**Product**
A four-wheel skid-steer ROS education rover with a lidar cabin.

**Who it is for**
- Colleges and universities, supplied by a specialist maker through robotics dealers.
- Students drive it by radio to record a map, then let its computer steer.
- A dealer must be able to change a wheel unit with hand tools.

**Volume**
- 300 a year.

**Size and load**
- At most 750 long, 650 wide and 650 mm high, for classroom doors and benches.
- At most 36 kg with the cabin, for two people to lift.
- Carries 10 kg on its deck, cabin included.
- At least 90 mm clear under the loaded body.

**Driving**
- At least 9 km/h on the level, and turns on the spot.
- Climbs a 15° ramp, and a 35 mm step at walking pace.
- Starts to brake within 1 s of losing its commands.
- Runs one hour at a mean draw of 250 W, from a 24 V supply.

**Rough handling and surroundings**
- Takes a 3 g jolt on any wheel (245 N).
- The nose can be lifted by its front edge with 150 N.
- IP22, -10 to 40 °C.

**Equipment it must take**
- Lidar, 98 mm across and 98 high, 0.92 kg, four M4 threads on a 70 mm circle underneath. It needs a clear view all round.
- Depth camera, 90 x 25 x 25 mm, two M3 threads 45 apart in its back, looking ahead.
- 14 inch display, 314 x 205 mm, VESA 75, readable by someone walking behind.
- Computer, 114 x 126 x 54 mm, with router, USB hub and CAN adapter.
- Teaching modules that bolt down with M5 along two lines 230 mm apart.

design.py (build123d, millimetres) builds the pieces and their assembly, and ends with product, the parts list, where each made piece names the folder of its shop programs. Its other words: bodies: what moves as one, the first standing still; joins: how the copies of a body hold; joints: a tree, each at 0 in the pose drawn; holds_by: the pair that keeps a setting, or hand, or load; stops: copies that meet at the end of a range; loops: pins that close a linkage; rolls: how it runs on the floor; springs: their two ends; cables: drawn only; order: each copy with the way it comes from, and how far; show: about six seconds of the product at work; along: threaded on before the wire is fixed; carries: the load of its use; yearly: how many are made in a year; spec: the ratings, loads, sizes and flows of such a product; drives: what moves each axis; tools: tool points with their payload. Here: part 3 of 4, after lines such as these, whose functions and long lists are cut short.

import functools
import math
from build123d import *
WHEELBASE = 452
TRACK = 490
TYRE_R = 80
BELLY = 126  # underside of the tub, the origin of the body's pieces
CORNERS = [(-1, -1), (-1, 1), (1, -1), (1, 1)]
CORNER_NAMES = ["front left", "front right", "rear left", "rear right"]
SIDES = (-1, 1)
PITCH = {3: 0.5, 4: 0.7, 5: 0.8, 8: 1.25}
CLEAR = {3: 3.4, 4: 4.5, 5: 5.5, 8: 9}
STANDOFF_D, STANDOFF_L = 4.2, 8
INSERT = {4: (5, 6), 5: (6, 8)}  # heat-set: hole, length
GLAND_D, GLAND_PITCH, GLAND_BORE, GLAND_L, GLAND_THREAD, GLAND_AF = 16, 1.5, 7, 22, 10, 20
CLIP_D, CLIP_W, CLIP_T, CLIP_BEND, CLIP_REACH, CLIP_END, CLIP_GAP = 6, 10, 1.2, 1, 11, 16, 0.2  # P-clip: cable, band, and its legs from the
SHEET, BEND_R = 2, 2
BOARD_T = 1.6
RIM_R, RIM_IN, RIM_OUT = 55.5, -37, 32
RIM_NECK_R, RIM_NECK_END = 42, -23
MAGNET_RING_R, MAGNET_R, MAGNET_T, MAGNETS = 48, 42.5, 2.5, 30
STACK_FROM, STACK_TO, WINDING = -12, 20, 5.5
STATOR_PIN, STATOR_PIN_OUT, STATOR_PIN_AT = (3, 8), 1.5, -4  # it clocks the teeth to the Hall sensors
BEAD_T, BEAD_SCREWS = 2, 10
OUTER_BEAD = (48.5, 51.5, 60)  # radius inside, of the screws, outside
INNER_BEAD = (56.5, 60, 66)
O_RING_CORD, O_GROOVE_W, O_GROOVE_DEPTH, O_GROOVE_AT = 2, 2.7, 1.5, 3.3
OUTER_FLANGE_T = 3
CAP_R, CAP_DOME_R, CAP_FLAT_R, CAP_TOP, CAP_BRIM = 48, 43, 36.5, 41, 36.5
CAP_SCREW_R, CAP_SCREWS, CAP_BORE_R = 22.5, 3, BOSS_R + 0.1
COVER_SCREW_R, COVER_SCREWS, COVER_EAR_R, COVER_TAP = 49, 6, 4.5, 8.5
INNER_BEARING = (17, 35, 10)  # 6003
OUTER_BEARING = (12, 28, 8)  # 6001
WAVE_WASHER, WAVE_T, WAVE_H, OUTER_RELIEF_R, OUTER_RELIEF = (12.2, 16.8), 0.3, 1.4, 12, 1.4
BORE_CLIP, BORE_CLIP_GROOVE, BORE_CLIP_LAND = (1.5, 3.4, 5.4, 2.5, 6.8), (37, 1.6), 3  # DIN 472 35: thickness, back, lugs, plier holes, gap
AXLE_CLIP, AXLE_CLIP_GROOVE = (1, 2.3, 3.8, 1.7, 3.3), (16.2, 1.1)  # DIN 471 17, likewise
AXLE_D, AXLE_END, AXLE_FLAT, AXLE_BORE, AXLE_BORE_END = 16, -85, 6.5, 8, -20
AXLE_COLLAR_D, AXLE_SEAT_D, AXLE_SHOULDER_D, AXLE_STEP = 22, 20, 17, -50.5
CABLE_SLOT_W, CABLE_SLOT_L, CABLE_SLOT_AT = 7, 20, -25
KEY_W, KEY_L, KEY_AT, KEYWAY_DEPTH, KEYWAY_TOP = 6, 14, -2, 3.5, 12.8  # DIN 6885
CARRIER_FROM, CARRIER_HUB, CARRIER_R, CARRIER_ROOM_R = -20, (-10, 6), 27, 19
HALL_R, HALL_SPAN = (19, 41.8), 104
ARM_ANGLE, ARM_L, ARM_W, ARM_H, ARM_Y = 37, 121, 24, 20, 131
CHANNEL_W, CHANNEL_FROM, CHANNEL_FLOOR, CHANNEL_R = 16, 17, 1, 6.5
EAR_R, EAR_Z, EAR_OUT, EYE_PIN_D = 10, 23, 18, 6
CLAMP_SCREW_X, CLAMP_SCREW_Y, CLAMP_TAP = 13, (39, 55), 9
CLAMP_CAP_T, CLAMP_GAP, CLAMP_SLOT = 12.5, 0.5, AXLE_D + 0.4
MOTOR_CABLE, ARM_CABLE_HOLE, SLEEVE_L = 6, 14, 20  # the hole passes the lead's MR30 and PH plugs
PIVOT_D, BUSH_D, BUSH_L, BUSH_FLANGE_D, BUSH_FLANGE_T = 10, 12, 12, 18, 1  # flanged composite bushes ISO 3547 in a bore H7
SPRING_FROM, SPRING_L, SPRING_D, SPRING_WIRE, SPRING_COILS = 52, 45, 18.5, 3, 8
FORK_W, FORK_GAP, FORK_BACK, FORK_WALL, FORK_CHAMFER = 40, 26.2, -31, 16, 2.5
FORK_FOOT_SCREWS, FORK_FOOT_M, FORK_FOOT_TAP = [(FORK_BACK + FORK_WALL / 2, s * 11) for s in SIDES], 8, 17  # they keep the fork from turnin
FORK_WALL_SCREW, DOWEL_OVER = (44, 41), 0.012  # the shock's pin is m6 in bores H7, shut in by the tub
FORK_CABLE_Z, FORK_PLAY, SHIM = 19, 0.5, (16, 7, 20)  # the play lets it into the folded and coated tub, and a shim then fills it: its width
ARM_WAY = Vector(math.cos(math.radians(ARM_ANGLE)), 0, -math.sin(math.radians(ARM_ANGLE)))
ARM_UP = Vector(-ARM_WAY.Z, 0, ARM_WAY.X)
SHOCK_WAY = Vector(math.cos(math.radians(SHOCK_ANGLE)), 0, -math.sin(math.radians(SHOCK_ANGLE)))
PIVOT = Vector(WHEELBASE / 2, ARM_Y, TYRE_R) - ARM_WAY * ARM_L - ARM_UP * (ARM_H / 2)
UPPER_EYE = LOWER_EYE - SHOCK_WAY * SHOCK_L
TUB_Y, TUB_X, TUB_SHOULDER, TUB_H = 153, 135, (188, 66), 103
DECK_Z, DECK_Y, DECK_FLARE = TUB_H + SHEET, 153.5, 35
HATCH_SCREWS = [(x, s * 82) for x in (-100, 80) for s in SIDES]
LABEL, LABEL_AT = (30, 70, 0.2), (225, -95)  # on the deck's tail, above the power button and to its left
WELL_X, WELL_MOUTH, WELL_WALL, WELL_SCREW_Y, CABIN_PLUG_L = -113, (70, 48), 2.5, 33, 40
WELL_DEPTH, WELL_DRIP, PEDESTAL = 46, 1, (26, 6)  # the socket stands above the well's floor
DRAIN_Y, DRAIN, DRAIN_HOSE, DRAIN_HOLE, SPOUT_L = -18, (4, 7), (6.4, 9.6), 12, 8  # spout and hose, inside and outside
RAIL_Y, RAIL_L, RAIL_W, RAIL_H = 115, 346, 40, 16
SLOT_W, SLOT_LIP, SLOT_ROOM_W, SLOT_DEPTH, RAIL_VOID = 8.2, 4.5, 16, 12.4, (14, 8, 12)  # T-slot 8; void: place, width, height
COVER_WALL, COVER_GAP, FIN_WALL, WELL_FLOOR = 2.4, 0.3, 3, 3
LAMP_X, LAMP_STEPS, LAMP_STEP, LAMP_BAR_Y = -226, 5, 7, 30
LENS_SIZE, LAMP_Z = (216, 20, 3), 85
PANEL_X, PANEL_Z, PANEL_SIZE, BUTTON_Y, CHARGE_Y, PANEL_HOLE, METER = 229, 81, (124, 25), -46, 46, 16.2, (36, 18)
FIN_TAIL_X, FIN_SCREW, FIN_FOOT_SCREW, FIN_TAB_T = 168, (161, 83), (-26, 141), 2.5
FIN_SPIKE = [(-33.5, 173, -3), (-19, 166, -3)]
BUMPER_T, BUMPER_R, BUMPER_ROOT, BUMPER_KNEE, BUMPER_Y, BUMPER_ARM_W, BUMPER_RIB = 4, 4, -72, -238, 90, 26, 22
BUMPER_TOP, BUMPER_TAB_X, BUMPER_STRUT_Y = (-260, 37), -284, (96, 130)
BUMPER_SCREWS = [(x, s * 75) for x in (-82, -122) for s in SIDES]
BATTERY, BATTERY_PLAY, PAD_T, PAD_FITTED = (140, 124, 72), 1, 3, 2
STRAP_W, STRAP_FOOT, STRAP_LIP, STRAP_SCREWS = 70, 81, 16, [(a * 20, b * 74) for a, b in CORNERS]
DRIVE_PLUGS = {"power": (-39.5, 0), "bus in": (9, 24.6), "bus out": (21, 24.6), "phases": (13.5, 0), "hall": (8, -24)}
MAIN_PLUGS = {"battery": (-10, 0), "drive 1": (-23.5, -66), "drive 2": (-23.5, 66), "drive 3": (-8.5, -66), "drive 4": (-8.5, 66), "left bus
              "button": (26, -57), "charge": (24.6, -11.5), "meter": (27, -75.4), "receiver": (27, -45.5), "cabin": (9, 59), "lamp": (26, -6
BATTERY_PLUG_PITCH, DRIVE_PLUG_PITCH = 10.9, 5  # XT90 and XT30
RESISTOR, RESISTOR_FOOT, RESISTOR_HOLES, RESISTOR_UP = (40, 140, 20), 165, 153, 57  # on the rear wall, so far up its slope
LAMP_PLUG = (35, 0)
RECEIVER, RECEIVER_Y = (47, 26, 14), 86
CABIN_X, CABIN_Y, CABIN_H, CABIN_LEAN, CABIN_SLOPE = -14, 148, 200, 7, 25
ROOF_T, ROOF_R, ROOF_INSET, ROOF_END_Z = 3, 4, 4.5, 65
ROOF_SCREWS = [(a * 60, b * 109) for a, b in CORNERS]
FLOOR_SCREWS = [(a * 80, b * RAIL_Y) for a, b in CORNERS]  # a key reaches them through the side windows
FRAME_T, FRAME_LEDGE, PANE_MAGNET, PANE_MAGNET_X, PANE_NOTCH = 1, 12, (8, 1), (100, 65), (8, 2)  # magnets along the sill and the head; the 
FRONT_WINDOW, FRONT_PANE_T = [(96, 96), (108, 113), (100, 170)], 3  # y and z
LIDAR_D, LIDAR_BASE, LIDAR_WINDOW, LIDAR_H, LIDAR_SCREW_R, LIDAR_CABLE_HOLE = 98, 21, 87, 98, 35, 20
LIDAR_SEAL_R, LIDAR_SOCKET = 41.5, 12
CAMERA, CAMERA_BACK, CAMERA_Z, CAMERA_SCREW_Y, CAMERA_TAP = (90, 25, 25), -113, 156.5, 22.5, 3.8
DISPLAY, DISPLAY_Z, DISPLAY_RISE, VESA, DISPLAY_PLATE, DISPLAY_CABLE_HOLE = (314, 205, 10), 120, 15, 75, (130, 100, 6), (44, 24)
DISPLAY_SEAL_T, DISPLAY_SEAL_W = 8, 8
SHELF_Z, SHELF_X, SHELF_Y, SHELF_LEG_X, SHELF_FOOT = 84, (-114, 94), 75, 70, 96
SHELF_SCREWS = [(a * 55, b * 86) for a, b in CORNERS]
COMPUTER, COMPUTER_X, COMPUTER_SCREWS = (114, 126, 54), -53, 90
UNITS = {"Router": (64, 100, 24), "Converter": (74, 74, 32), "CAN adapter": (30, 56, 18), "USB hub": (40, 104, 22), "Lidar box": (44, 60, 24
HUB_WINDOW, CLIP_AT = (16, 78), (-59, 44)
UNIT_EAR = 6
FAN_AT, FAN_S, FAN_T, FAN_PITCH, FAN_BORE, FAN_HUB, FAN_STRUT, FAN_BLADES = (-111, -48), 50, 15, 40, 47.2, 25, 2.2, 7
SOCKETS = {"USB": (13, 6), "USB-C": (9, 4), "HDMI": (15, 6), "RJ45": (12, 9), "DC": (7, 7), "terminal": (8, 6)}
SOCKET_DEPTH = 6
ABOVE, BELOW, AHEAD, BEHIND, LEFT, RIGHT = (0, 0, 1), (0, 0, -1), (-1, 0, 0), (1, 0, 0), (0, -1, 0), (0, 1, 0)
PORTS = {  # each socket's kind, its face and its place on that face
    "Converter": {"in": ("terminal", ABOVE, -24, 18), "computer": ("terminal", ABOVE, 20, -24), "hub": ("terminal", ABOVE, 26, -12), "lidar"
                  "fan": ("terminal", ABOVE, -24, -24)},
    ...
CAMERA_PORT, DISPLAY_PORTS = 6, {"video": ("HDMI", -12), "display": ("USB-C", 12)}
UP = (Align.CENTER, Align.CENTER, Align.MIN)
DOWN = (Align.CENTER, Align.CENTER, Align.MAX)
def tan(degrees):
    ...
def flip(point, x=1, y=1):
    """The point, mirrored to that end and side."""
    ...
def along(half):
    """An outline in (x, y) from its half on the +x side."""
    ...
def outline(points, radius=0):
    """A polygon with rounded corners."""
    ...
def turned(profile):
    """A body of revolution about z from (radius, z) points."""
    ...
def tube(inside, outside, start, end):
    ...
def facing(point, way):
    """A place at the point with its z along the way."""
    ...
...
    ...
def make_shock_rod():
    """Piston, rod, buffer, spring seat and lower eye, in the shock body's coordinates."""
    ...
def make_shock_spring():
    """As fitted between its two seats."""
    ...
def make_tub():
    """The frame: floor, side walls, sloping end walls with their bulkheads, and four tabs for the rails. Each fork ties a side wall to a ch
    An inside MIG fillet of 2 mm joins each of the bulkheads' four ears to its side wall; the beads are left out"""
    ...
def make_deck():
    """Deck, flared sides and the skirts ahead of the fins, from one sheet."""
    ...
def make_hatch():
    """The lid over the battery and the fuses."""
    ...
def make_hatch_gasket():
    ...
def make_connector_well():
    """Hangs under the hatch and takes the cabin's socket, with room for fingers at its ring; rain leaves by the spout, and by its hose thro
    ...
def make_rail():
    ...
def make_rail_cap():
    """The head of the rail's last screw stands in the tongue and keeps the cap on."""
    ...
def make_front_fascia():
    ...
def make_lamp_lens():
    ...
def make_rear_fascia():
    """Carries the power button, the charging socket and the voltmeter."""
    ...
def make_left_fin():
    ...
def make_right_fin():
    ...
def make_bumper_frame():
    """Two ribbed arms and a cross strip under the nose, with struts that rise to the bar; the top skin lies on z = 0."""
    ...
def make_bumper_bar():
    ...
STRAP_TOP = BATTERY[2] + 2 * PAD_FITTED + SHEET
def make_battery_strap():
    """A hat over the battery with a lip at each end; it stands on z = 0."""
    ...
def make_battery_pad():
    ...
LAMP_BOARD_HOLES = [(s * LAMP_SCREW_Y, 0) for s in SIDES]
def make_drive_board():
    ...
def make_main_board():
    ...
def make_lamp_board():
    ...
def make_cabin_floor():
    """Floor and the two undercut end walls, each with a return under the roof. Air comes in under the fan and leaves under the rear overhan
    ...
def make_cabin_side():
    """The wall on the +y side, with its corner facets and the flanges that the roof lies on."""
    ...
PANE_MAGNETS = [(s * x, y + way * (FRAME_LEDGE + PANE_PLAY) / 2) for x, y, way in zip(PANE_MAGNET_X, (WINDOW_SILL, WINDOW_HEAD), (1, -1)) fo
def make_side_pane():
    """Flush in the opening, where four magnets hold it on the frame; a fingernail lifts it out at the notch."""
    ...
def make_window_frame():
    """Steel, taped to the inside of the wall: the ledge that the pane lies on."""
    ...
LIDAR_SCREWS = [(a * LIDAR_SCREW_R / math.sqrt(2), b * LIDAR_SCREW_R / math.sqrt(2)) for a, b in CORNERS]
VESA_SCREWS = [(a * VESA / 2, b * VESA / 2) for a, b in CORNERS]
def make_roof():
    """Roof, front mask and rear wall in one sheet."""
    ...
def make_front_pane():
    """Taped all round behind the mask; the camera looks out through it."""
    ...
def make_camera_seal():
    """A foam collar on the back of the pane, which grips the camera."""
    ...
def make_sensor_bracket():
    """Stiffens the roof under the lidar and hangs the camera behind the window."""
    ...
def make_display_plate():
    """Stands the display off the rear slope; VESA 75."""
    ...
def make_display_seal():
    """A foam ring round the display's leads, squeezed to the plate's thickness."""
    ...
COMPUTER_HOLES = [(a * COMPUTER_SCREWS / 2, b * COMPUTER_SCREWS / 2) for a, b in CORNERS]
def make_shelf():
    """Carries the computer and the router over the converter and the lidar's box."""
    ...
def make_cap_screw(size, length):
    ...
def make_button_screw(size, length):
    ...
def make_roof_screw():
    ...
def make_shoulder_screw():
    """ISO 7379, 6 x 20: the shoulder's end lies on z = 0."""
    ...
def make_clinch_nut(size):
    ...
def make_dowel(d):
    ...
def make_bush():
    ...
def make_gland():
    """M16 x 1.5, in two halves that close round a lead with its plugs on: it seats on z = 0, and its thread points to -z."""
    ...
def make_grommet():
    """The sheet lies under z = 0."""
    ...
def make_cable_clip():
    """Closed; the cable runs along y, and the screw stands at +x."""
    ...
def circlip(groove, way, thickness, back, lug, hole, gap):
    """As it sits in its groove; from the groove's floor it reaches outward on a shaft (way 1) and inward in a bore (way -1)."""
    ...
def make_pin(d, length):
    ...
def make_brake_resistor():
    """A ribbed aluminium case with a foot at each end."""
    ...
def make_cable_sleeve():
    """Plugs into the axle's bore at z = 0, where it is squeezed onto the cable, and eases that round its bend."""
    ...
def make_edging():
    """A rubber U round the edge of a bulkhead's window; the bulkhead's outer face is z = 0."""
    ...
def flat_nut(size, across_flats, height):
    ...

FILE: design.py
def bearing_rings(bore, outside, width):
    """The outer ring is drawn with its balls and its two sunk seals."""
    race, ring, sunk = (bore + 0.32 * (outside - bore)) / 2, (outside - 0.3 * (outside - bore)) / 2, 0.3
    return tube(bore, 2 * race, 0, width), turned([(race + 0.2, sunk), (ring, sunk), (ring, 0), (outside / 2, 0), (outside / 2, width), (ring, width), (ring, width - sunk), (race + 0.2, width - sunk)])


def make_o_ring(bore_r):
    with BuildPart() as ring:
        Torus(bore_r - O_GROOVE_DEPTH + O_RING_CORD / 2, O_RING_CORD / 2)
    return ring.part


def make_wave_washer():
    """Three waves, at its working height."""
    rise = (WAVE_H - WAVE_T) / 2
    rims = [Edge.make_spline([(d / 2 * math.cos(a), d / 2 * math.sin(a), rise + rise * math.cos(3 * a)) for a in (math.radians(10 * k) for k in range(36))], periodic=True) for d in WAVE_WASHER]
    with BuildPart() as washer:
        extrude(Face.make_surface_from_curves(*rims), amount=WAVE_T, dir=(0, 0, 1))
    return washer.part


def make_shim():
    """Its slot opens toward -x."""
    width, ahead, behind = SHIM
    with BuildPart() as shim:
        with BuildSketch():
            with Locations(((behind - ahead) / 2, 0)):
                RectangleRounded(ahead + behind, width, 2)
            with Locations((-ahead / 2, 0)):
                SlotCenterToCenter(ahead, CLEAR[5], mode=Mode.SUBTRACT)
        extrude(amount=FORK_PLAY)
    return shim.part


def make_key():
    with BuildPart() as key:
        with BuildSketch(Plane.YZ):
            SlotOverall(KEY_L, KEY_W, rotation=90)
        extrude(amount=KEY_W)
    return key.part


def make_slot_nut():
    with BuildPart() as nut:
        with BuildSketch(Plane.YZ):
            add(outline(along([(4.35, -6.4), (6.75, -4), (6.75, 0), (3.9, 0), (3.9, 1.2)])))
        extrude(amount=11, both=True)
        Hole(5 / 2)
    return nut.part


def make_panel_socket():
    """GX16: the flange lies behind the panel, whose back is z = 0."""
    return turned([(0, -12), (4.5, -12), (4.5, -7.5), (8, -7.5), (8, -2.5), (9.5, -2.5), (9.5, 0), (8, 0), (8, 11.5), (6.6, 11.5), (6.6, 1), (0, 1)])


def make_cabin_plug():
    """GX16, in the socket's coordinates, with its ring screwed home."""
    return turned([(0, 1.2), (6.45, 1.2), (6.45, 11.5), (8, 11.5), (8, 5.5), (9.5, 5.5), (9.5, 15), (8.5, 15), (8.5, 29), (5.5, 32), (5.5, CABIN_PLUG_L), (0, CABIN_PLUG_L)])


def make_power_button():
    """The panel's face is z = 0."""
    return turned([(0, -28), (6, -28), (6, -20), (8, -20), (8, 0), (9, 0), (9, 0.8), (8, 1.6), (6.2, 1.6), (6.2, 1), (5.8, 1), (5.8, 1.6), (0, 1.6)])


def make_voltmeter():
    """Snaps into the panel, whose face is z = 0."""
    with BuildPart() as meter:
        Box(METER[0] + 4, METER[1] + 4, 1.5, align=UP)
        Box(METER[0] - 0.2, METER[1] - 0.2, 14, align=DOWN)
        with BuildSketch(Plane.XZ):
            add(outline(along([(METER[0] / 2 + 0.5, -COVER_WALL), (METER[0] / 2 - 0.1, -COVER_WALL - 4)])))
        extrude(amount=3, both=True)
    return meter.part


def rounded_box(size, radius):
    with BuildPart() as box:
        Box(*size, align=UP)
        fillet(box.edges().filter_by(Axis.Z), radius)
    return box.part


def port_place(size, face, u, v):
    """A socket's place on a box, looking out; v is its height on an upright face."""
    x, y = size[0] / 2 * face[0], size[1] / 2 * face[1]
    return Plane((u, v, size[2] * (face == ABOVE)) if face[2] else (x, u, v) if face[0] else (u, y, v), x_dir=(0, 1, 0) if face[0] or face == BELOW else (1, 0, 0), z_dir=face).location


def sockets(name, size):
    """The hollows of a box's sockets."""
    with BuildPart() as hollows:
        for kind, *place in PORTS[name].values():
            with Locations(port_place(size, *place)):
                Box(*SOCKETS[kind], SOCKET_DEPTH, align=DOWN)
    return hollows.part


def make_unit(name):
    """A cased unit with a mounting ear at each end."""
    size = UNITS[name]
    with BuildPart() as unit:
        add(rounded_box(size, 4))
        with BuildSketch():
            SlotCenterToCenter(size[1] + 2 * UNIT_EAR, 10, rotation=90)
            with Locations(*((0, s * (size[1] / 2 + UNIT_EAR)) for s in SIDES)):
                Circle(CLEAR[3] / 2, mode=Mode.SUBTRACT)
        extrude(amount=SHEET)
        add(sockets(name, size), mode=Mode.SUBTRACT)
    return unit.part


def make_computer():
    with BuildPart() as computer:
        add(rounded_box(COMPUTER, 8))
        with Locations((0, 0, COMPUTER[2])), GridLocations(8, 1, 12, 1):  # cooling fins
            Box(4, COMPUTER[1], 16, mode=Mode.SUBTRACT)
        with Locations(*COMPUTER_HOLES):
            Hole(3 / 2, 8)
        add(sockets("Computer", COMPUTER), mode=Mode.SUBTRACT)
    return computer.part


def make_fan_frame():
    """The outlet, with the motor's struts, lies on z = 0."""
    with BuildPart() as frame:
        add(rounded_box((FAN_S, FAN_S, FAN_T), 4))
        Hole(FAN_BORE / 2)
        with BuildSketch():
            Circle(FAN_HUB / 2)
            with PolarLocations(FAN_BORE / 4 + 1, 3, 90):
                Rectangle(FAN_BORE / 2, 3.8)
        extrude(amount=FAN_STRUT)
        Cylinder(4, FAN_T - 4, align=UP)
        with Locations(*FAN_HOLES):
            Hole(4.3 / 2)
    return frame.part


def make_fan_rotor():
    low, high = FAN_STRUT + 0.4, FAN_T - 0.5
    with BuildPart() as rotor:
        with BuildSketch(*(Plane(Rot(0, 0, 360 * k / FAN_BLADES) * Plane.YZ.offset(FAN_HUB / 2 - 2).location) for k in range(FAN_BLADES))):
            with Locations((0, (low + high) / 2)):
                Rectangle(12, 1, rotation=50)
        extrude(amount=(FAN_BORE - FAN_HUB) / 2 + 0.8)
        add(turned([(4.05, low), (FAN_HUB / 2, low), (FAN_HUB / 2, high), (0, high), (0, FAN_T - 3.9), (4.05, FAN_T - 3.9)]))
    return rotor.part


def make_lidar_base():
    with BuildPart() as base:
        add(turned([(0, 0), (LIDAR_D / 2 - 2, 0), (LIDAR_D / 2, 2), (LIDAR_D / 2, LIDAR_BASE), (6, LIDAR_BASE), (6, LIDAR_BASE + 30), (0, LIDAR_BASE + 30)]))
        with Locations(*LIDAR_SCREWS):
            Hole(4 / 2, 9)
        Hole(LIDAR_SOCKET / 2, SOCKET_DEPTH)
        add(tube(2 * LIDAR_SEAL_R - O_GROOVE_W, 2 * LIDAR_SEAL_R + O_GROOVE_W, 0, O_GROOVE_DEPTH), mode=Mode.SUBTRACT)
        with Locations(Rot(0, 0, -100) * facing((LIDAR_D / 2, 0, 9), (1, 0, 0))):  # the breather
            Hole(3, 3)
        with PolarLocations(LIDAR_D / 2, 3, 0), Locations(*((0, 0, z) for z in (6, 10, 14, 18))):
            Box(3, 14, 1.5, mode=Mode.SUBTRACT)
    return base.part


def make_lidar_rotor():
    """Sixteen lasers and their lenses on the base's spindle."""
    with BuildPart() as rotor:
        add(turned([(6.05, LIDAR_BASE + 0.1), (42, LIDAR_BASE + 0.1), (42, LIDAR_WINDOW - 4), (0, LIDAR_WINDOW - 4), (0, LIDAR_BASE + 31), (6.05, LIDAR_BASE + 31)]))
        with Locations(*(facing((-42, s * 17, (LIDAR_BASE + LIDAR_WINDOW) / 2), (-1, 0, 0)) for s in SIDES)):
            Hole(14, 16)
    return rotor.part


def make_camera():
    """Its back lies on z = 0, with two M3 holes 45 apart that take 3 mm of a screw."""
    with BuildPart() as camera:
        with BuildSketch():
            SlotOverall(*CAMERA[:2])
        extrude(amount=CAMERA[2])
        chamfer(camera.faces().sort_by(Axis.Z)[-1].edges(), 1)
        with Locations(*((s * CAMERA_SCREW_Y, 0) for s in SIDES)):
            Hole(3 / 2, CAMERA_TAP)
        with Locations(*((x, 0, CAMERA[2]) for x in (-32, -17, 11, 32))):
            Hole(4, 0.4)
        with Locations((-CAMERA[0] / 2, 0, CAMERA_PORT)):
            Box(2 * SOCKET_DEPTH, *SOCKETS["USB-C"], mode=Mode.SUBTRACT)
    return camera.part


def make_display():
    """Its back lies on z = 0, with the VESA 75 holes about the origin."""
    with BuildPart() as display:
        with Locations((0, -DISPLAY_RISE)):
            add(rounded_box(DISPLAY, 1.5))
            with Locations((0, 4, DISPLAY[2])):
                Box(DISPLAY[0] - 8, 174, 1, mode=Mode.SUBTRACT)
        with Locations(*VESA_SCREWS):
            Hole(4 / 2, 7)
        for kind, x in DISPLAY_PORTS.values():
            with Locations((x, 0)):
                Box(*SOCKETS[kind], SOCKET_DEPTH, align=UP, mode=Mode.SUBTRACT)
    return display.part


# ================================================================ places
BODY = Pos(0, 0, BELLY)
CABIN = Pos(CABIN_X, 0, BELLY + DECK_Z + RAIL_H)
OVER = Rot(180, 0, 0)
FORKS = [Plane(flip(PIVOT, a, b), x_dir=(a, 0, 0)).location for a, b in CORNERS]
ARMS = [Plane(flip(PIVOT, a, b), x_dir=flip(ARM_WAY, a), z_dir=flip(ARM_UP, a)).location for a, b in CORNERS]
HANDS = [a * b for a, b in CORNERS]
SHOCKS = [Plane(flip(UPPER_EYE, a, b), x_dir=(-a * SHOCK_WAY.Z, 0, SHOCK_WAY.X), z_dir=-flip(SHOCK_WAY, a)).location for a, b in CORNERS]
WHEELS = [Plane((a * WHEELBASE / 2, b * TRACK / 2, TYRE_R), x_dir=flip(ARM_UP, a), z_dir=(0, b, 0)).location for a, b in CORNERS]
CLAMPS = [arm * Pos(ARM_L, hand * CLAMP_MIDDLE, ARM_H / 2) for arm, hand in zip(ARMS, HANDS)]
WELL = BODY * Pos(WELL_X, 0, HATCH_Z)
CABIN_SOCKET = WELL * Pos(0, 0, PEDESTAL[1] - WELL_DEPTH - WELL_FLOOR)
CHARGE_SOCKET = BODY * panel_place(CHARGE_Y) * Pos(0, 0, -COVER_WALL)
LAMP = BODY * on_bulkhead(-1, 0, LAMP_Z) * Pos(0, 0, STANDOFF_L - SHEET)
CABIN_SIDES = [CABIN * Rot(0, 0, turn) for turn in (180, 0)]
FAN = CABIN * Pos(*FAN_AT, SHEET + FAN_T) * OVER
LIDAR = CABIN * Pos(0, 0, CABIN_H + ROOF_T)
CAMERA_PLACE = CABIN * Plane((CAMERA_BACK, 0, CAMERA_Z), x_dir=(0, -1, 0), z_dir=(-1, 0, 0)).location
FRONT_SLOPE = CABIN * slope_plane(-1, FRONT_WINDOW[0][1]).location
REAR_SLOPE = CABIN * slope_plane(1, DISPLAY_Z).location


def on_wheels(piece, z=0):
    return [wheel * Pos(0, 0, z) * piece for wheel in WHEELS]


def round_wheels(piece, radius, count, z, turn=Rot(0, 0, 0)):
    return [wheel * Rot(0, 0, 360 * k / count) * Pos(radius, 0, z) * turn * piece for wheel in WHEELS for k in range(count)]


def at(frame, points, z, piece, turn=Rot(0, 0, 0)):
    return [frame * Pos(x, y, z) * turn * piece for x, y in points]


def on(places, piece, shift=Pos(0, 0, 0), frame=Pos(0, 0, 0)):
    return [frame * place * shift * piece for place in places]


if __name__ == "__main__":
    left_arm, right_arm = make_left_arm(), make_right_arm()
    inner_race, inner_ring = bearing_rings(*INNER_BEARING)
    outer_race, outer_ring = bearing_rings(*OUTER_BEARING)
    m3_nut, m4_nut, m5_nut = map(make_clinch_nut, (3, 4, 5))
    m3x6, m3x8, m4x8, m4x10, m5x10 = (make_button_screw(*size) for size in ((3, 6), (3, 8), (4, 8), (4, 10), (5, 10)))
    m4_insert, m5_insert = (tube(size, hole, -length, 0) for size, (hole, length) in INSERT.items())
    standoff, panel_nut, socket, pad = tube(3, STANDOFF_D, 0, STANDOFF_L), flat_nut(16, 18, 2), make_panel_socket(), make_battery_pad()
    well_screws = [(0, s * WELL_SCREW_Y) for s in SIDES]
    assembly = Compound(children=[
        BODY * make_tub(),  # Tub-1
        *on(BOARD_SCREWS, standoff, Pos(0, 0, -STANDOFF_L), BODY),  # Standoff
        *on(LAMP_SCREWS, standoff, Pos(0, 0, -SHEET), BODY),  # Lamp standoff
        *at(BODY, STRAP_SCREWS, 0, m4_nut, OVER),  # Strap nut
        *at(BODY, FIN_FOOT_SCREWS, SHEET, m4_nut),  # Floor nut
        *at(BODY, BUMPER_SCREWS, SHEET, m5_nut),  # Bumper nut
        *at(BODY, RAIL_SCREWS, TUB_H - SHEET, m4_nut, OVER),  # Rail nut
        *on(RESISTOR_SCREWS, m4_nut, Pos(0, 0, -SHEET) * OVER, BODY),  # Resistor nut
        *on([on_bulkhead(end, 0, LAMP_Z) for end in SIDES], make_edging(), frame=BODY),  # Edging

        *on(FORKS, make_pivot_fork()),  # Pivot fork
        *on(FORKS, make_gland(), facing((FORK_BACK, 0, FORK_CABLE_Z), AHEAD)),  # Fork gland
        *at(BODY, FORK_FLOOR_SCREWS, 0, make_button_screw(FORK_FOOT_M, 16), OVER),  # Fork floor screw
        *on(SHIMS, make_shim(), frame=BODY),  # Fork shim
        *on(FORK_SIDE_SCREWS, make_button_screw(5, 8), frame=BODY),  # Fork side screw
        *on(FORKS, make_dowel(PIVOT_D), Rot(90, 0, 0)),  # Pivot pin
        *on(SHOCKS, make_dowel(EYE_PIN_D + DOWEL_OVER), Rot(90, 0, 0)),  # Shock pin
        *[arm * left_arm for arm, hand in zip(ARMS, HANDS) if hand > 0],  # Left arm
        *[arm * right_arm for arm, hand in zip(ARMS, HANDS) if hand < 0],  # Right arm
        *on([arm * facing((0, s * ARM_W / 2, 0), (0, s, 0)) for arm in ARMS for s in SIDES], make_bush()),  # Arm bush
        *on(SHOCKS, make_shock_body()),  # Shock body
        *on(SHOCKS, make_shock_rod()),  # Shock rod
        *on(SHOCKS, make_shock_spring(), Pos(0, 0, -SPRING_FROM - SPRING_L)),  # Shock spring
        *on([arm * facing((ARM_L, hand * CHANNEL_W / 2, EAR_Z), (0, -hand, 0)) for arm, hand in zip(ARMS, HANDS)], make_shoulder_screw()),  # Shock screw
        *on(CLAMPS, make_axle_clamp()),  # Axle clamp
        *on([clamp * Pos(x, y - CLAMP_MIDDLE, CLAMP_GAP + CLAMP_CAP_T) for clamp in CLAMPS for x, y in CLAMP_SCREWS], make_cap_screw(5, 20)),  # Clamp screw
        *on_wheels(make_axle()),  # Axle
        *on_wheels(make_cable_sleeve(), AXLE_END),  # Cable sleeve
        *on(WHEELS, make_key(), Pos(AXLE_SEAT_D / 2 - KEYWAY_DEPTH, 0, KEY_AT)),  # Key
        *on_wheels(make_stator_carrier()),  # Stator carrier
        *on(WHEELS, make_pin(*STATOR_PIN), STATOR_PIN_SEAT),  # Stator pin
        *on_wheels(make_stator()),  # Motor stator
        *on_wheels(make_windings()),  # Motor windings
        *on_wheels(make_hall_board(), CARRIER_FROM - BOARD_T),  # Hall board
        *on([wheel * place for wheel in WHEELS for place in HALL_SCREWS], m3x6, Pos(0, 0, CARRIER_FROM - BOARD_T) * OVER),  # Hall screw
        *on_wheels(inner_race, INNER_SEAT_END),  # Inner bearing race
        *on_wheels(inner_ring, INNER_SEAT_END),  # Inner bearing ring
        *on_wheels(circlip(BORE_CLIP_GROOVE[0], -1, *BORE_CLIP), RIM_IN),  # Bore circlip
        *on_wheels(circlip(AXLE_CLIP_GROOVE[0], 1, *AXLE_CLIP), INNER_SEAT_END - AXLE_CLIP[0]),  # Axle circlip
        *on_wheels(outer_race, RIM_OUT),  # Outer bearing race
        *on_wheels(outer_ring, RIM_OUT),  # Outer bearing ring
        *on_wheels(make_wave_washer(), AXLE_SHOULDER),  # Wave washer
        *on_wheels(make_rim()),  # Rim
        *on_wheels(make_magnet_ring()),  # Motor rotor
        *on_wheels(make_inner_cover()),  # Inner cover
        *on_wheels(make_o_ring(RIM_NECK_R), RIM_IN + O_GROOVE_AT),  # Inner O-ring
        *round_wheels(m4x10, COVER_SCREW_R, COVER_SCREWS, INNER_FACE, OVER),  # Cover screw
        *on_wheels(make_outer_cover()),  # Outer cover
        *on_wheels(make_o_ring(MAGNET_RING_R), RIM_OUT - O_GROOVE_AT),  # Outer O-ring
        *on_wheels(make_tyre()),  # Tyre
        *on_wheels(make_outer_bead_ring(), RIM_OUT + OUTER_FLANGE_T),  # Outer bead ring
        *round_wheels(make_button_screw(3, 12), OUTER_BEAD[1], BEAD_SCREWS, RIM_OUT + OUTER_FLANGE_T + BEAD_T),  # Outer bead screw
        *on_wheels(make_inner_bead_ring(), RIM_IN - BEAD_T),  # Inner bead ring
        *round_wheels(m3x8, INNER_BEAD[1], BEAD_SCREWS, RIM_IN - BEAD_T, OVER),  # Inner bead screw
        *on_wheels(make_wheel_cap()),  # Wheel cap
        *round_wheels(make_cap_screw(4, 8), CAP_SCREW_R, CAP_SCREWS, CAP_TOP),  # Cap screw
        *on(DRIVE_PLACES, make_drive_board(), frame=BODY),  # Drive board
        BODY * MAIN_PLACE * make_main_board(),  # Main board-1
        *on(BOARD_SCREWS, m3x6, Pos(0, 0, BOARD_T), BODY),  # Board screw
        BODY * RESISTOR_PLACE * make_brake_resistor(),  # Brake resistor-1
        *on(RESISTOR_SCREWS, m4x8, Pos(0, 0, SHEET), BODY),  # Resistor screw
        *[BODY * Pos(0, 0, z) * pad for z in (SHEET, STRAP_TOP - PAD_T)],  # Battery pad
        BODY * Pos(0, 0, SHEET + PAD_FITTED) * rounded_box(BATTERY, 6),  # Battery-1
        BODY * Pos(0, 0, SHEET) * make_battery_strap(),  # Battery strap-1
        *at(BODY, STRAP_SCREWS, 2 * SHEET, m4x8),  # Strap screw
        BODY * make_bumper_frame(),  # Bumper frame-1
        BODY * Pos(0, 0, BUMPER_TOP[1]) * make_bumper_bar(),  # Bumper bar-1
        *at(BODY, BUMPER_SCREWS, -BUMPER_T, m5x10, OVER),  # Bumper screw
        BODY * make_front_fascia(),  # Front fascia-1
        BODY * Plane((LAMP_X + COVER_WALL, 0, LAMP_Z), x_dir=(0, 1, 0), z_dir=(1, 0, 0)).location * make_lamp_lens(),  # Lamp lens-1
        LAMP * make_lamp_board(),  # Lamp board-1
        *at(LAMP, LAMP_BOARD_HOLES, BOARD_T, m3x6),  # Lamp screw
        BODY * make_rear_fascia(),  # Rear fascia-1
        *on(FASCIA_SCREWS, m5_insert, OVER, BODY),  # Fascia insert
        *on(FASCIA_SCREWS, m5x10, Pos(0, 0, -SHEET) * OVER, BODY),  # Fascia screw
        BODY * panel_place(BUTTON_Y) * make_power_button(),  # Power button-1
        BODY * panel_place(BUTTON_Y) * Pos(0, 0, -COVER_WALL) * OVER * panel_nut,  # Button nut-1
        CHARGE_SOCKET * socket,  # Charging socket-1
        CHARGE_SOCKET * Pos(0, 0, COVER_WALL) * panel_nut,  # Charging socket nut-1
        BODY * panel_place(0) * make_voltmeter(),  # Voltmeter-1
        BODY * on_bulkhead(1, RECEIVER_Y, LAMP_Z) * rounded_box(RECEIVER, 2),  # Radio receiver-1
        BODY * make_deck(),  # Deck-1
        *at(BODY, HATCH_SCREWS, TUB_H, m3_nut, OVER),  # Hatch nut
        *on(map(fin_screw, SIDES), m4_nut, Pos(0, 0, -SHEET) * OVER, BODY),  # Fin nut
        BODY * make_left_fin(),  # Left fin-1
        BODY * make_right_fin(),  # Right fin-1
        *on(map(fin_screw, SIDES), m4x8, Pos(0, 0, FIN_TAB_T), BODY),  # Fin tail screw
        *at(BODY, FIN_FOOT_SCREWS, FIN_SPIKE[0][2], m4x8, OVER),  # Fin foot screw
        BODY * Pos(0, 0, HATCH_Z) * make_hatch(),  # Hatch-1
        BODY * Pos(0, 0, HATCH_Z) * make_hatch_gasket(),  # Hatch gasket-1
        *at(BODY, HATCH_SCREWS, HATCH_Z + SHEET, m3x8),  # Hatch screw
        BODY * Pos(*LABEL_AT, DECK_Z) * rounded_box(LABEL, 3),  # Slope label-1
        WELL * make_connector_well(),  # Connector well-1
        WELL * Pos(0, DRAIN_Y) * tube(*DRAIN_HOSE, -HATCH_Z, -WELL_DEPTH - WELL_FLOOR - 1),  # Drain hose-1
        *at(WELL, well_screws, 0, m4_insert),  # Well insert
        *at(WELL, well_screws, SHEET, m4x8),  # Well screw
        CABIN_SOCKET * socket,  # Cabin socket-1
        CABIN_SOCKET * Pos(0, 0, WELL_FLOOR) * panel_nut,  # Cabin socket nut-1
        CABIN_SOCKET * make_cabin_plug(),  # Cabin plug-1
        *at(BODY, [(0, s * RAIL_Y) for s in SIDES], DECK_Z, make_rail()),  # Rail
        *at(BODY, RAIL_SCREWS, DECK_Z + RAIL_H - SLOT_DEPTH, make_cap_screw(4, 12)),  # Rail screw
        *on([Pos(a * RAIL_L / 2, b * RAIL_Y, DECK_Z) * Rot(0, 0, 90 - 90 * a) for a, b in CORNERS], make_rail_cap(), frame=BODY),  # Rail cap
        *at(CABIN, FLOOR_SCREWS, -SLOT_LIP, make_slot_nut()),  # Slot nut
        CABIN * make_cabin_floor(),  # Cabin floor-1
        *on(CABIN_SIDES, make_cabin_side()),  # Cabin side
        *on(CABIN_SIDES, make_window_frame(), CABIN_SIDE.offset(-SHEET).location),  # Window frame
        *on(CABIN_SIDES, make_side_pane(), CABIN_SIDE.location),  # Side window
        *on([side * CABIN_SIDE.location * Pos(x, y, -SHEET) for side in CABIN_SIDES for x, y in PANE_MAGNETS], Cylinder(PANE_MAGNET[0] / 2, PANE_MAGNET[1], align=UP)),  # Window magnet
        *at(CABIN, FLOOR_SCREWS, SHEET, make_cap_screw(5, 12)),  # Cabin screw
        CABIN * Pos(CABIN_CABLE_X, 0, SHEET) * make_grommet(),  # Cabin grommet-1
        CABIN * Pos(*CLIP_SCREW) * OVER * m4_nut,  # Clip nut-1
        CABIN * Pos(*CLIP_AT, SHEET) * Rot(0, 0, 90) * make_cable_clip(),  # Cable clip-1
        CABIN * Pos(*CLIP_SCREW, SHEET + 2 * CLIP_T + CLIP_GAP) * m4x8,  # Clip screw-1
        *at(CABIN, SHELF_SCREWS, 0, m4_nut, OVER),  # Shelf nut
        *on(unit_screws(*FLOOR_UNITS, "Router"), m3_nut, Pos(0, 0, -SHEET) * OVER, CABIN),  # Unit nut
        *on(unit_screws(*FLOOR_UNITS, "Router"), m3x6, Pos(0, 0, SHEET), CABIN),  # Unit screw
        CABIN * UNIT_PLACES["Converter"] * make_unit("Converter"),  # Converter-1
        CABIN * UNIT_PLACES["CAN adapter"] * make_unit("CAN adapter"),  # CAN adapter-1
        CABIN * UNIT_PLACES["USB hub"] * make_unit("USB hub"),  # USB hub-1
        CABIN * UNIT_PLACES["Lidar box"] * make_unit("Lidar box"),  # Lidar box-1
        CABIN * UNIT_PLACES["Router"] * make_unit("Router"),  # Router-1
        FAN * make_fan_frame(),  # Fan frame-1
        FAN * make_fan_rotor(),  # Fan rotor-1
        *at(CABIN, FAN_SCREWS, 0, m4_nut, OVER),  # Fan nut
        *at(CABIN, FAN_SCREWS, SHEET + FAN_T, make_button_screw(4, 20)),  # Fan screw
        CABIN * make_shelf(),  # Shelf-1
        *at(CABIN, SHELF_SCREWS, 2 * SHEET, m4x8),  # Shelf screw
        CABIN * Pos(COMPUTER_X, 0, SHELF_Z) * make_computer(),  # Computer-1
        *at(CABIN * Pos(COMPUTER_X, 0, SHELF_Z), COMPUTER_HOLES, -SHEET, m3x8, OVER),  # Computer screw
        CABIN * make_roof(),  # Roof-1
        *at(CABIN, ROOF_SCREWS, CABIN_H - SHEET, m3_nut, OVER),  # Roof nut
        *at(CABIN, ROOF_SCREWS, CABIN_H + ROOF_T, make_roof_screw()),  # Roof screw
        FRONT_SLOPE * make_front_pane(),  # Front window-1
        FRONT_SLOPE * Pos(0, 0, -FRONT_PANE_T) * make_camera_seal(),  # Camera seal-1
        CABIN * make_sensor_bracket(),  # Sensor bracket-1
        CAMERA_PLACE * make_camera(),  # Depth camera-1
        *at(CAMERA_PLACE, [(s * CAMERA_SCREW_Y, 0) for s in SIDES], -SHEET, make_button_screw(3, 5), OVER),  # Camera screw
        LIDAR * Pos(0, 0, O_GROOVE_DEPTH / 2) * Torus(LIDAR_SEAL_R, O_RING_CORD / 2),  # Lidar O-ring-1
        LIDAR * make_lidar_base(),  # Lidar base-1
        LIDAR * make_lidar_rotor(),  # Lidar rotor-1
        LIDAR * tube(LIDAR_D - 7, LIDAR_D - 1, LIDAR_BASE, LIDAR_WINDOW),  # Lidar window-1
        LIDAR * turned([(0, LIDAR_WINDOW), (LIDAR_D / 2, LIDAR_WINDOW), (LIDAR_D / 2, LIDAR_H - 1), (LIDAR_D / 2 - 1, LIDAR_H), (0, LIDAR_H)]),  # Lidar top-1
        *at(LIDAR, LIDAR_SCREWS, -ROOF_T - SHEET, make_button_screw(4, 12), OVER),  # Lidar screw
        REAR_SLOPE * Pos(0, 0, ROOF_T) * make_display_plate(),  # Display plate-1
        REAR_SLOPE * Pos(0, 0, ROOF_T - (DISPLAY_SEAL_T - DISPLAY_PLATE[2]) / 2) * make_display_seal(),  # Display seal-1
        REAR_SLOPE * Pos(0, 0, ROOF_T + DISPLAY_PLATE[2]) * make_display(),  # Display-1
        *at(REAR_SLOPE, VESA_SCREWS, 0, make_button_screw(4, 14), OVER),  # Display screw
    ])


# ================================================================ wiring
MOTOR_LOOP = (40, 123, 78)  # the top of the loop that brings a motor's plugs to the hatch


def lead(d, corners, frame=BODY, finish="black rubber"):
    """A cable in the frame along straight runs, rounded at each corner."""
    points, through = [(frame * Pos(*p)).position for p in corners], []
    ways = [(b - a).normalized() for a, b in zip(points, points[1:])]
    marks = [(points[0], ways[0])]
    for corner, before, after in zip(points[1:], ways, ways[1:]):
        reach = 3.5 * d * tan(before.get_angle(after) / 2)
        marks += [(corner - before * reach, before), (corner + after * reach, after)]
    for point, way in [*marks, (points[-1], ways[-1])]:
        if not through or (point - Vector(through[-1][1])).length > 1:
            through.append(["frame", list(point), list(way)])
    return {"d": d, "finish": finish, "through": through}


def mark(body, frame, point, way):
    here = (frame * Pos(*point)).position
    return [body, list(here), list(((frame * Pos(Vector(point) + Vector(way))).position - here).normalized())]


def drive_plug(k, name):
    return tuple((DRIVE_PLACES[k] * Pos(*DRIVE_PLUGS[name], BOARD_T)).position)


def main_plug(name):
    return tuple((MAIN_PLACE * Pos(*MAIN_PLUGS[name], BOARD_T)).position)


def raised(point, z):
    return (*point[:2], z)


def motor_cable(k):
    """Three phases of 0.75 mm2 and six signal wires: from the drive board, round a loop of slack, through the fork, down the arm's channel and into the axle."""
    (end, side), arm, hand, plug, bend = CORNERS[k], f"{CORNER_NAMES[k]} arm", HANDS[k], drive_plug(k, "phases"), 20
    return {"d": MOTOR_CABLE, "finish": "black rubber", "through": [
        mark("frame", BODY, plug, ABOVE),
        mark("frame", BODY, raised(plug, MOTOR_LOOP[2] - bend), ABOVE),
        mark("frame", BODY, flip(MOTOR_LOOP, end, side), (-end, 0.2 * side, 0)),
        mark("frame", BODY, flip((MOTOR_LOOP[0] - bend, ARM_Y - 2, MOTOR_LOOP[2] - bend), end, side), BELOW),
        mark("frame", BODY, flip((MOTOR_LOOP[0], ARM_Y, PIVOT.Z - BELLY + FORK_CABLE_Z), end, side), (end, 0, 0)),
        mark("frame", FORKS[k], (FORK_BACK - GLAND_L, 0, FORK_CABLE_Z), (1, 0, 0)),
        mark("frame", FORKS[k], (FORK_BACK + FORK_WALL + 3, 0, FORK_CABLE_Z), (1, 0, 0)),
        mark(arm, ARMS[k], (22, 0, 12), (1, 0, -0.45)),
        mark(arm, ARMS[k], (58, 0, CHANNEL_FLOOR + MOTOR_CABLE / 2 + 1), (1, 0, 0)),
        mark(arm, ARMS[k], (ARM_L - bend, -4 * hand, ARM_H / 2 - 1), (1, 0, 0.1)),
        mark(arm, ARMS[k], (ARM_L, (bend - 4) * hand, ARM_H / 2), (0, hand, 0)),
        mark(arm, WHEELS[k], (0, 0, CABLE_SLOT_AT - 15), (0, 0, 1)),
        mark(arm, WHEELS[k], (HALL_R[0] - 1, 0, CARRIER_FROM - 1), (1, 0, 0.05))]}


def phase_leads(k):
    """They leave the motor cable in the axle's slot and pass the Hall board to the windings."""
    arm, end = f"{CORNER_NAMES[k]} arm", STACK_FROM - WINDING
    return {"d": 3, "finish": "red rubber", "through": [
        mark(arm, WHEELS[k], (1, 0, CABLE_SLOT_AT - 4), (1, 0, 0.1)),
        mark(arm, WHEELS[k], (11, 0.5, CABLE_SLOT_AT - 3), (1, 0.2, 0)),
        mark(arm, WHEELS[k], (21, 14, CABLE_SLOT_AT - 2), (0, 1, 0)),
        mark(arm, WHEELS[k], (8, 31, CABLE_SLOT_AT - 1), (-1, 0.4, 0.15)),
        mark(arm, WHEELS[k], (-4, 33, end), (-0.5, 0, 1))]}


def base_cables():
    cables = [cable(k) for k in range(4) for cable in (motor_cable, phase_leads)]
    for k, (end, side) in enumerate(CORNERS):
        start, plug, high = main_plug(f"drive {k + 1}"), drive_plug(k, "power"), 54 - 6 * end
        for pole, finish in zip(SIDES, ("black rubber", "red rubber")):  # 1.5 mm2 each
            a, b, lane = (start[0] + pole * DRIVE_PLUG_PITCH / 2, *start[1:]), beside(plug, plug[1] + end * pole * DRIVE_PLUG_PITCH / 2), side * (90 + 2 * pole)
            cables.append(lead(3, [a, raised(a, high), (a[0], lane, high), (plug[0] + 6, lane, high), raised(b, high), b], finish=finish))
        hall, gland = drive_plug(k, "hall"), tuple((BODY.inverse() * FORKS[k] * Pos(FORK_BACK - GLAND_L, 0, FORK_CABLE_Z)).position)
        turn = (end * MOTOR_LOOP[0] / 2, *gland[1:])
        cables.append(lead(2.5, [hall, raised(hall, MOTOR_LOOP[2]), raised(turn, MOTOR_LOOP[2]), turn, gland]))  # the sheath ends at the gland, and signal wires and phases run on to their plugs
    for side, front, rear in (("left", 0, 2), ("right", 1, 3)):
        start, first, link, last = main_plug(f"{side} bus"), drive_plug(rear, "bus in"), drive_plug(rear, "bus out"), drive_plug(front, "bus in")
        cables += [lead(3, [start, raised(start, 88), (start[0] - 20, math.copysign(95, start[1]), 88), raised(first, 88), first]), lead(3, [link, raised(link, 94), raised(last, 94), last])]
    battery, button, charge, meter, radio, cabin, lamp, brake = map(main_plug, ("battery", "button", "charge", "meter", "receiver", "cabin", "lamp", "brake"))
    button_end, charge_end, meter_end = (tuple((panel_place(y) * Pos(0, 0, -depth)).position) for y, depth in ((BUTTON_Y, 28), (CHARGE_Y, 12 + COVER_WALL), (0, 14)))
    receiver, light = (TUB_SHOULDER[0] + 9, RECEIVER_Y - RECEIVER[0] / 2, 88), tuple((BODY.inverse() * LAMP * Pos(*LAMP_PLUG)).position)
    socket = tuple((BODY.inverse() * CABIN_SOCKET * Pos(0, 0, -12)).position)
    for pole, finish in zip(SIDES, ("black rubber", "red rubber")):
        plug, high = (battery[0] + pole * BATTERY_PLUG_PITCH / 2, *battery[1:]), 53 + 5 * pole
        cables.append(lead(5.5, [(BATTERY[0] / 2, plug[1], high), raised(plug, high), plug], finish=finish))  # 6 mm2 in silicone
        plug, case = (brake[0] + pole * DRIVE_PLUG_PITCH / 2, *brake[1:]), tuple((RESISTOR_PLACE * Pos(12 * pole, RESISTOR[1] / 2, RESISTOR[2] / 2)).position)
        cables.append(lead(3, [case, beside(case, 95), (plug[0], 95, 66), raised(plug, 66), plug], finish="white rubber"))
    return cables + [
        lead(3, [button, raised(button, button_end[2]), button_end]),
        lead(3.5, [charge, raised(charge, charge_end[2]), charge_end]),
        lead(2.5, [meter, raised(meter, 88), (170, 0, PANEL_Z), meter_end]),
        lead(2.5, [radio, raised(radio, 88), (165, 30, 88), (receiver[0], 30, 88), receiver]),
        lead(5, [cabin, raised(cabin, 92), (-85, 50, 92), (-85, 50, 20), (WELL_X, 0, 20), socket]),
        lead(3, [lamp, raised(lamp, 92), (-100, light[1] - 8, 92), (-160, *light[1:]), light])]


def port(name, socket):
    """The floor of a socket in the cabin."""
    size, place = (COMPUTER, Pos(COMPUTER_X, 0, SHELF_Z)) if name == "Computer" else (UNITS[name], UNIT_PLACES[name])
    return tuple((place * port_place(size, *PORTS[name][socket][1:]) * Pos(0, 0, -SOCKET_DEPTH)).position)


def beside(point, y):
    return (point[0], y, point[2])


def into_hub(socket, z):
    """The point at height z on the axis of one of the hub's inner sockets, and the socket."""
    end = Vector(port("USB hub", socket))
    return [tuple(end + UNDERCUT.z_dir * ((z - end.Z) / UNDERCUT.z_dir.Z)), tuple(end)]

def cabin_cables():
    def arch(d, a, b, z, **more):
        return lead(d, [a, raised(a, z), raised(b, z), b], CABIN, **more)

    plug_top = (CABIN.inverse() * CABIN_SOCKET).position.Z + CABIN_PLUG_L
    supply, feed, hub_feed, fan_feed = (port("Converter", socket) for socket in ("in", "computer", "hub", "fan"))
    computer, uplink, wan, scan = (port("Computer", socket) for socket in ("in", "hub", "router", "lidar"))
    router, lan, box, sensor, adapter = port("Router", "in"), port("Router", "computer"), port("Lidar box", "computer"), port("Lidar box", "lidar"), port("CAN adapter", "hub")
    camera, fan = (CAMERA_BACK - CAMERA_PORT, CAMERA[0] / 2 - SOCKET_DEPTH, CAMERA_Z), (FAN_AT[0], FAN_AT[1] - FAN_S / 2, SHEET + FAN_T - 1)
    (clip_x, clip_y), low, high, power = CLIP_AT, SHEET + CLIP_T + CLIP_D / 2, 66, dict(finish="red rubber")
    loop = [(CABIN_CABLE_X, 0, high), (CABIN_CABLE_X, -45, high), (-145, -45, high), (-145, clip_y, high), (clip_x - 28, clip_y, high), (clip_x - 28, clip_y, low), (clip_x + 28, clip_y, low), (clip_x + 28, clip_y, high)]
    cables = [
        # 24 V and CAN share one sheath. The loop ahead of the clip pays out 200 mm through the grommet, so that the cabin stands back on its rails, clear of the well, while the plug is worked
        lead(CLIP_D, [(CABIN_CABLE_X, 0, plug_top), *loop, raised(supply, high), supply], CABIN, **power),
        arch(2.5, (supply[0], supply[1] + 4.5, supply[2] + SOCKET_DEPTH), port("CAN adapter", "bus"), 48),  # the CAN pair runs on from the sheath's end
        lead(2.4, [fan, beside(fan, fan[1] - 14), (fan[0], fan[1] - 14, 46), raised(fan_feed, 46), fan_feed], CABIN, **power),
        lead(3.5, [feed, raised(feed, 52), (feed[0], -100, 52), beside(computer, -100), computer], CABIN, **power),
        lead(3, [hub_feed, raised(hub_feed, 52), *into_hub("in", 52)], CABIN, **power),
        arch(3, port("Converter", "lidar"), port("Lidar box", "in"), 56, **power),
        lead(4, [uplink, beside(uplink, -112), (uplink[0], -112, 60), (82, -112, 60), (82, PORTS["USB hub"]["computer"][3], 60), *into_hub("computer", 60)], CABIN),
        lead(3.5, [adapter, raised(adapter, 56), (60, 44, 50), *into_hub("adapter", 56)], CABIN),
        lead(4, [camera, beside(camera, 75), (-100, 100, CAMERA_Z), (-100, 100, 44), (84, 100, 44), (92, 44, 60), *into_hub("camera", 54)], CABIN),
        lead(3, [router, beside(router, 95), (96, 95, 72), (96, 46, 66), *into_hub("router", 56)], CABIN),
        lead(5, [wan, beside(wan, 92), beside(lan, 92), lan], CABIN, "blue rubber"),
        lead(5, [scan, beside(scan, 112), (box[0], 112, 60), raised(box, 60), box], CABIN, "blue rubber"),
        lead(6, [sensor, raised(sensor, 66), (108, 0, 66), (108, 0, 160), (0, 0, 160), (0, 0, CABIN_H + ROOF_T + SOCKET_DEPTH)], CABIN)]
    for name, (_, y) in DISPLAY_PORTS.items():
        wall = slope_plane(1, DISPLAY_Z).location
        turn, end = (tuple((wall * Pos(y, 0, depth)).position) for depth in (-25, ROOF_T + DISPLAY_PLATE[2] + SOCKET_DEPTH))
        start, wide = port("Computer", name), math.copysign(85, y)  # each has a loop of slack, and is plugged in through a side window
        cables.append(lead(4, [start, (30, y, start[2]), (30, wide, 135), (80, wide, 135), (80, y, start[2]), turn, end], CABIN))
    return cables


# ================================================================ product
def copies(name, count):
    return [f"{name}-{k + 1}" for k in range(count)]


def of_corner(k, *kinds):
    """The copies of one corner; a kind is a name, or (name, how many each corner has)."""
    return [f"{name}-{k * count + n + 1}" for name, count in (kind if isinstance(kind, tuple) else (kind, 1) for kind in kinds) for n in range(count)]


def arm_copy(k):
    return f"{'Left' if HANDS[k] > 0 else 'Right'} arm-{k // 2 + 1}"


def made(folder, material, finish, **more):
    return {"folder": folder, "material": material, "finish": finish, **more}


def bought(name, finish, grams, material=None, **more):
    return {"bought": name, "finish": finish, "grams": grams, **({"material": material} if material else {}), **more}


def standard(name, finish="stainless steel"):
    return {"bought": name, "finish": finish}


def thread(size, start, end, male=False, pitch=None):
    return {"male": male, "d": size, "pitch": pitch or PITCH[size], "from": list(start), "to": list(end)}


def holes(size, points, z, depth):
    return [thread(size, (x, y, z), (x, y, z + depth)) for x, y in points]


def ring_of(radius, count):
    return [(radius * math.cos(2 * math.pi * k / count), radius * math.sin(2 * math.pi * k / count)) for k in range(count)]


def arm_threads(hand):
    return [*holes(5, [(ARM_L + x, hand * y) for x, y in CLAMP_SCREWS], ARM_H / 2, -CLAMP_TAP), thread(5, (ARM_L, hand * CHANNEL_W / 2, EAR_Z), (ARM_L, hand * EAR_OUT, EAR_Z))]


def put(names, way, travel=60):
    return {"put": [names] if isinstance(names, str) else list(names), "from": [round(v, 6) for v in way], "travel": travel}


def axis_of(place):
    return place.z_axis.direction


def first(name):
    return {"put": [name]}


def wheel_steps(k):
    out, up = Vector(0, CORNERS[k][1], 0), flip(ARM_UP, CORNERS[k][0])
    one = functools.partial(of_corner, k)
    stator = [first(*one("Axle")), put(one("Key"), up, 20), put(one("Stator carrier"), out), put(one("Stator pin"), -up, 15), put(one("Motor stator", "Motor windings"), out),
              put(one("Hall board"), -out, 80), put(one(("Hall screw", 2)), -out, 20), put(one("Wave washer"), out, 20)]
    # Each bearing is pressed into its cover by its outer ring; the axle then slides through both
    covers = [{"group": f"{side.lower()} cover {k + 1}", "steps": [first(*one(f"{side} cover")), put(one(f"{side} bearing race", f"{side} bearing ring"), way, 30), *more, put(one(f"{side} O-ring"), way, 20)]}
              for side, way, more in (("Inner", out, [put(one("Bore circlip"), out, 20)]), ("Outer", -out, []))]
    wheel = [first(*one("Rim")), put(one("Motor rotor"), out), put(f"@inner cover {k + 1}", -out, 30), put(one(("Cover screw", COVER_SCREWS)), -out, 20), put(f"@stator {k + 1}", out, 130),
             put(one("Axle circlip"), -out, 45), put(f"@outer cover {k + 1}", out, 30), put(one("Tyre"), out, 100), put(one("Outer bead ring"), out, 20), put(one(("Outer bead screw", BEAD_SCREWS)), out, 20),
             put(one("Inner bead ring"), -out), put(one(("Inner bead screw", BEAD_SCREWS)), -out, 20), put(one("Wheel cap"), out, 20), put(one(("Cap screw", CAP_SCREWS)), out, 20),
             put(one("Cable sleeve"), -out, 15)]
    return [{"group": f"stator {k + 1}", "steps": stator}, *covers, {"group": f"wheel {k + 1}", "steps": wheel}]


def corner_steps(k):
    end, side = CORNERS[k]
    one, inboard = functools.partial(of_corner, k), (0, -side, 0)
    arm = [first(arm_copy(k)), *(put(bush, (0, end * s, 0), 20) for bush, s in zip(one(("Arm bush", 2)), SIDES)),
           put(one("Shock body", "Shock rod", "Shock spring"), flip(ARM_UP, end), 40), put(one("Shock screw"), inboard, 40)]
    corner = [first(*one("Pivot fork")), put(f"@arm {k + 1}", (end, 0, 0), 90), put(one("Pivot pin", "Shock pin"), inboard, 50)]
    return [{"group": f"arm {k + 1}", "steps": arm}, {"group": f"corner {k + 1}", "steps": corner}]


FRONT_WAY, REAR_WAY = slope_plane(-1, 0).z_dir, slope_plane(1, 0).z_dir
INSERTS, UNIT_NUTS, UNIT_SCREWS = copies("Fascia insert", 4), copies("Unit nut", 10), copies("Unit screw", 10)
FLOOR_NUTS = copies("Shelf nut", 4) + copies("Fan nut", 4) + ["Clip nut-1"] + UNIT_NUTS[:8]
MAGNET_COPIES, SIDE_WAYS = copies("Window magnet", 2 * len(PANE_MAGNETS)), [flip(CABIN_SIDE.z_dir, y=s) for s in SIDES]
ORDER = [
    *(step for k in range(4) for step in wheel_steps(k) + corner_steps(k)),
    {"group": "strap", "steps": [first("Battery strap-1"), put("Battery pad-2", BELOW, 80)]},
    *({"group": f"cabin side {k + 1}", "steps": [first(f"Cabin side-{k + 1}"), put(copies("Roof nut", 4)[k::2], BELOW, 210)]} for k in range(2)),
    {"group": "bumper", "steps": [first("Bumper frame-1"), put("Bumper bar-1", ABOVE, 20)]},
    {"group": "front fascia", "steps": [first("Front fascia-1"), put(INSERTS[:2], BEHIND, 60), put("Lamp lens-1", BEHIND, 90)]},
    {"group": "rear fascia", "steps": [first("Rear fascia-1"), put(INSERTS[2:], AHEAD, 60), put(["Power button-1", "Voltmeter-1"], BEHIND, 45), put(["Button nut-1", "Charging socket-1"], AHEAD, 100), put("Charging socket nut-1", BEHIND, 20)]},
    {"group": "deck", "steps": [first("Deck-1"), put(copies("Hatch nut", 4), BELOW, 10), *(put(nut, -axis_of(fin_screw(s)), 10) for nut, s in zip(copies("Fin nut", 2), SIDES))]},
    {"group": "hatch", "steps": [first("Connector well-1"), put(copies("Well insert", 2), ABOVE, 15), put("Cabin socket-1", BELOW, 80), put("Drain hose-1", BELOW, 20), put("Cabin socket nut-1", ABOVE), put("Hatch-1", ABOVE, 20), put(copies("Well screw", 2), ABOVE, 20),
                                 put("Hatch gasket-1", BELOW, 120)]},
    *({"group": f"pane {k + 1}", "steps": [first(f"Side window-{k + 1}"), put(of_corner(k, ("Window magnet", len(PANE_MAGNETS))), -way, 10)]} for k, way in enumerate(SIDE_WAYS)),
    {"group": "cabin shell", "steps": [first("Cabin floor-1"), put(FLOOR_NUTS[:-2], BELOW, 10), put(FLOOR_NUTS[-2:], -UNDERCUT.z_dir, 10), put("@cabin side 1", (0, -1, 0)), put("@cabin side 2", (0, 1, 0)),
                                       put("Cabin grommet-1", BELOW, 15), *(put(f"Window frame-{k + 1}", -way, 40) for k, way in enumerate(SIDE_WAYS))]},
    {"group": "shelf", "steps": [first("Shelf-1"), put(UNIT_NUTS[8:], BELOW, 10), put(["Computer-1", "Router-1"], ABOVE, 20), put(copies("Computer screw", 4), BELOW, 20), put(UNIT_SCREWS[8:], ABOVE, 20)]},
    {"group": "camera", "steps": [first("Sensor bracket-1"), put("Depth camera-1", AHEAD, 20), put(copies("Camera screw", 2), BEHIND, 20)]},
    {"group": "roof", "steps": [first("Roof-1"), put("Front window-1", -FRONT_WAY, 40), put("Camera seal-1", -FRONT_WAY, 40), put(["Display plate-1", "Display seal-1"], REAR_WAY, 20), put("Display-1", REAR_WAY, 20),
                                put(copies("Display screw", 4), -REAR_WAY, 25), {"put": ["@camera"], "path": [[35, 0, 0], [0, 0, -150]]}, put("Lidar O-ring-1", ABOVE, 10),
                                put(["Lidar base-1", "Lidar rotor-1", "Lidar window-1", "Lidar top-1"], ABOVE, 20), put(copies("Lidar screw", 4), BELOW, 25)]},
    # The cabin is finished on the bench; the roof's leads are plugged in through the open windows
    {"group": "cabin", "steps": [{"put": ["@cabin shell"]}, {"put": ["USB hub-1"], "path": [list(UNDERCUT.z_dir * 110), [0, 0, 150]]}, put(UNIT_SCREWS[6:8], UNDERCUT.z_dir, 20),
                                 put([f"{name}-1" for name in FLOOR_UNITS[:3]], ABOVE, 210), put(UNIT_SCREWS[:6], ABOVE, 20), put("Cable clip-1", ABOVE, 210), put("Clip screw-1", ABOVE, 20),
                                 {"put": ["Fan frame-1", "Fan rotor-1"], "path": [[0, 0, 50], [60, 0, 0], [0, 0, 160]]}, put(copies("Fan screw", 4), ABOVE, 30),
                                 put("@shelf", ABOVE, 210), put(copies("Shelf screw", 4), ABOVE, 20), put("@roof", ABOVE, 200), put(copies("Roof screw", 4), ABOVE, 20)]},
    # Clinch nuts and standoffs go into the bare sheet, and are plugged for the coating; here they follow it
    first("Tub-1"), put(copies("Standoff", len(BOARD_SCREWS)) + copies("Strap nut", 4), BELOW, 15), put(copies("Floor nut", 2) + copies("Bumper nut", 4), ABOVE, 10), put(copies("Rail nut", 8), BELOW, 10),
    put(copies("Resistor nut", 2), -axis_of(RESISTOR_PLACE), 10), put(copies("Lamp standoff", 2), BEHIND, 15), put("Edging-1", AHEAD, 15), put("Edging-2", BEHIND, 15),
    put("Brake resistor-1", axis_of(RESISTOR_PLACE), 130), put(copies("Resistor screw", 2), axis_of(RESISTOR_PLACE), 20),
    put(copies("Drive board", 4) + ["Main board-1"], ABOVE, 110), put(copies("Board screw", len(BOARD_SCREWS)), ABOVE, 20),
    *(step for k, (end, side) in enumerate(CORNERS) for step in (put(f"@corner {k + 1}", (end, 0, 0), 110), put(of_corner(k, ("Fork floor screw", 2)), BELOW, 20),
        put(f"Fork shim-{k + 1}", flip(TUB_INWARD, CORNERS[k][0]), 25), *(put(screw, (0, s, 0), 20) for screw, s in zip(of_corner(k, ("Fork side screw", 2)), SIDES)))),
    *(step for k, (end, side) in enumerate(CORNERS) for up in [flip(ARM_UP, end)] for step in ({"put": [f"@wheel {k + 1}"], "path": [[0, 15 * side, 0], list(up * 40)]},
        put(of_corner(k, "Axle clamp"), up, 30), put(of_corner(k, ("Clamp screw", 4)), up, 30),
        {"put": of_corner(k, "Fork gland"), "path": [[-15 * end, 0, 0], [0, 0, 90]]})),  # the motor's lead is drawn through the arm and the fork with its plugs on, and the gland is closed round it
    put("Lamp board-1", AHEAD, 20), put(copies("Lamp screw", 2), AHEAD, 20), put("Radio receiver-1", BEHIND, 20),
    put("@front fascia", AHEAD, 150), put("@rear fascia", BEHIND, 120),
    *({"put": [f"Fascia screw-{k + 1}"], "path": [[-20 * end, 0, 0], [0, -40 * side, 0], [0, 0, 60]]} for k, (end, side) in enumerate(CORNERS)),
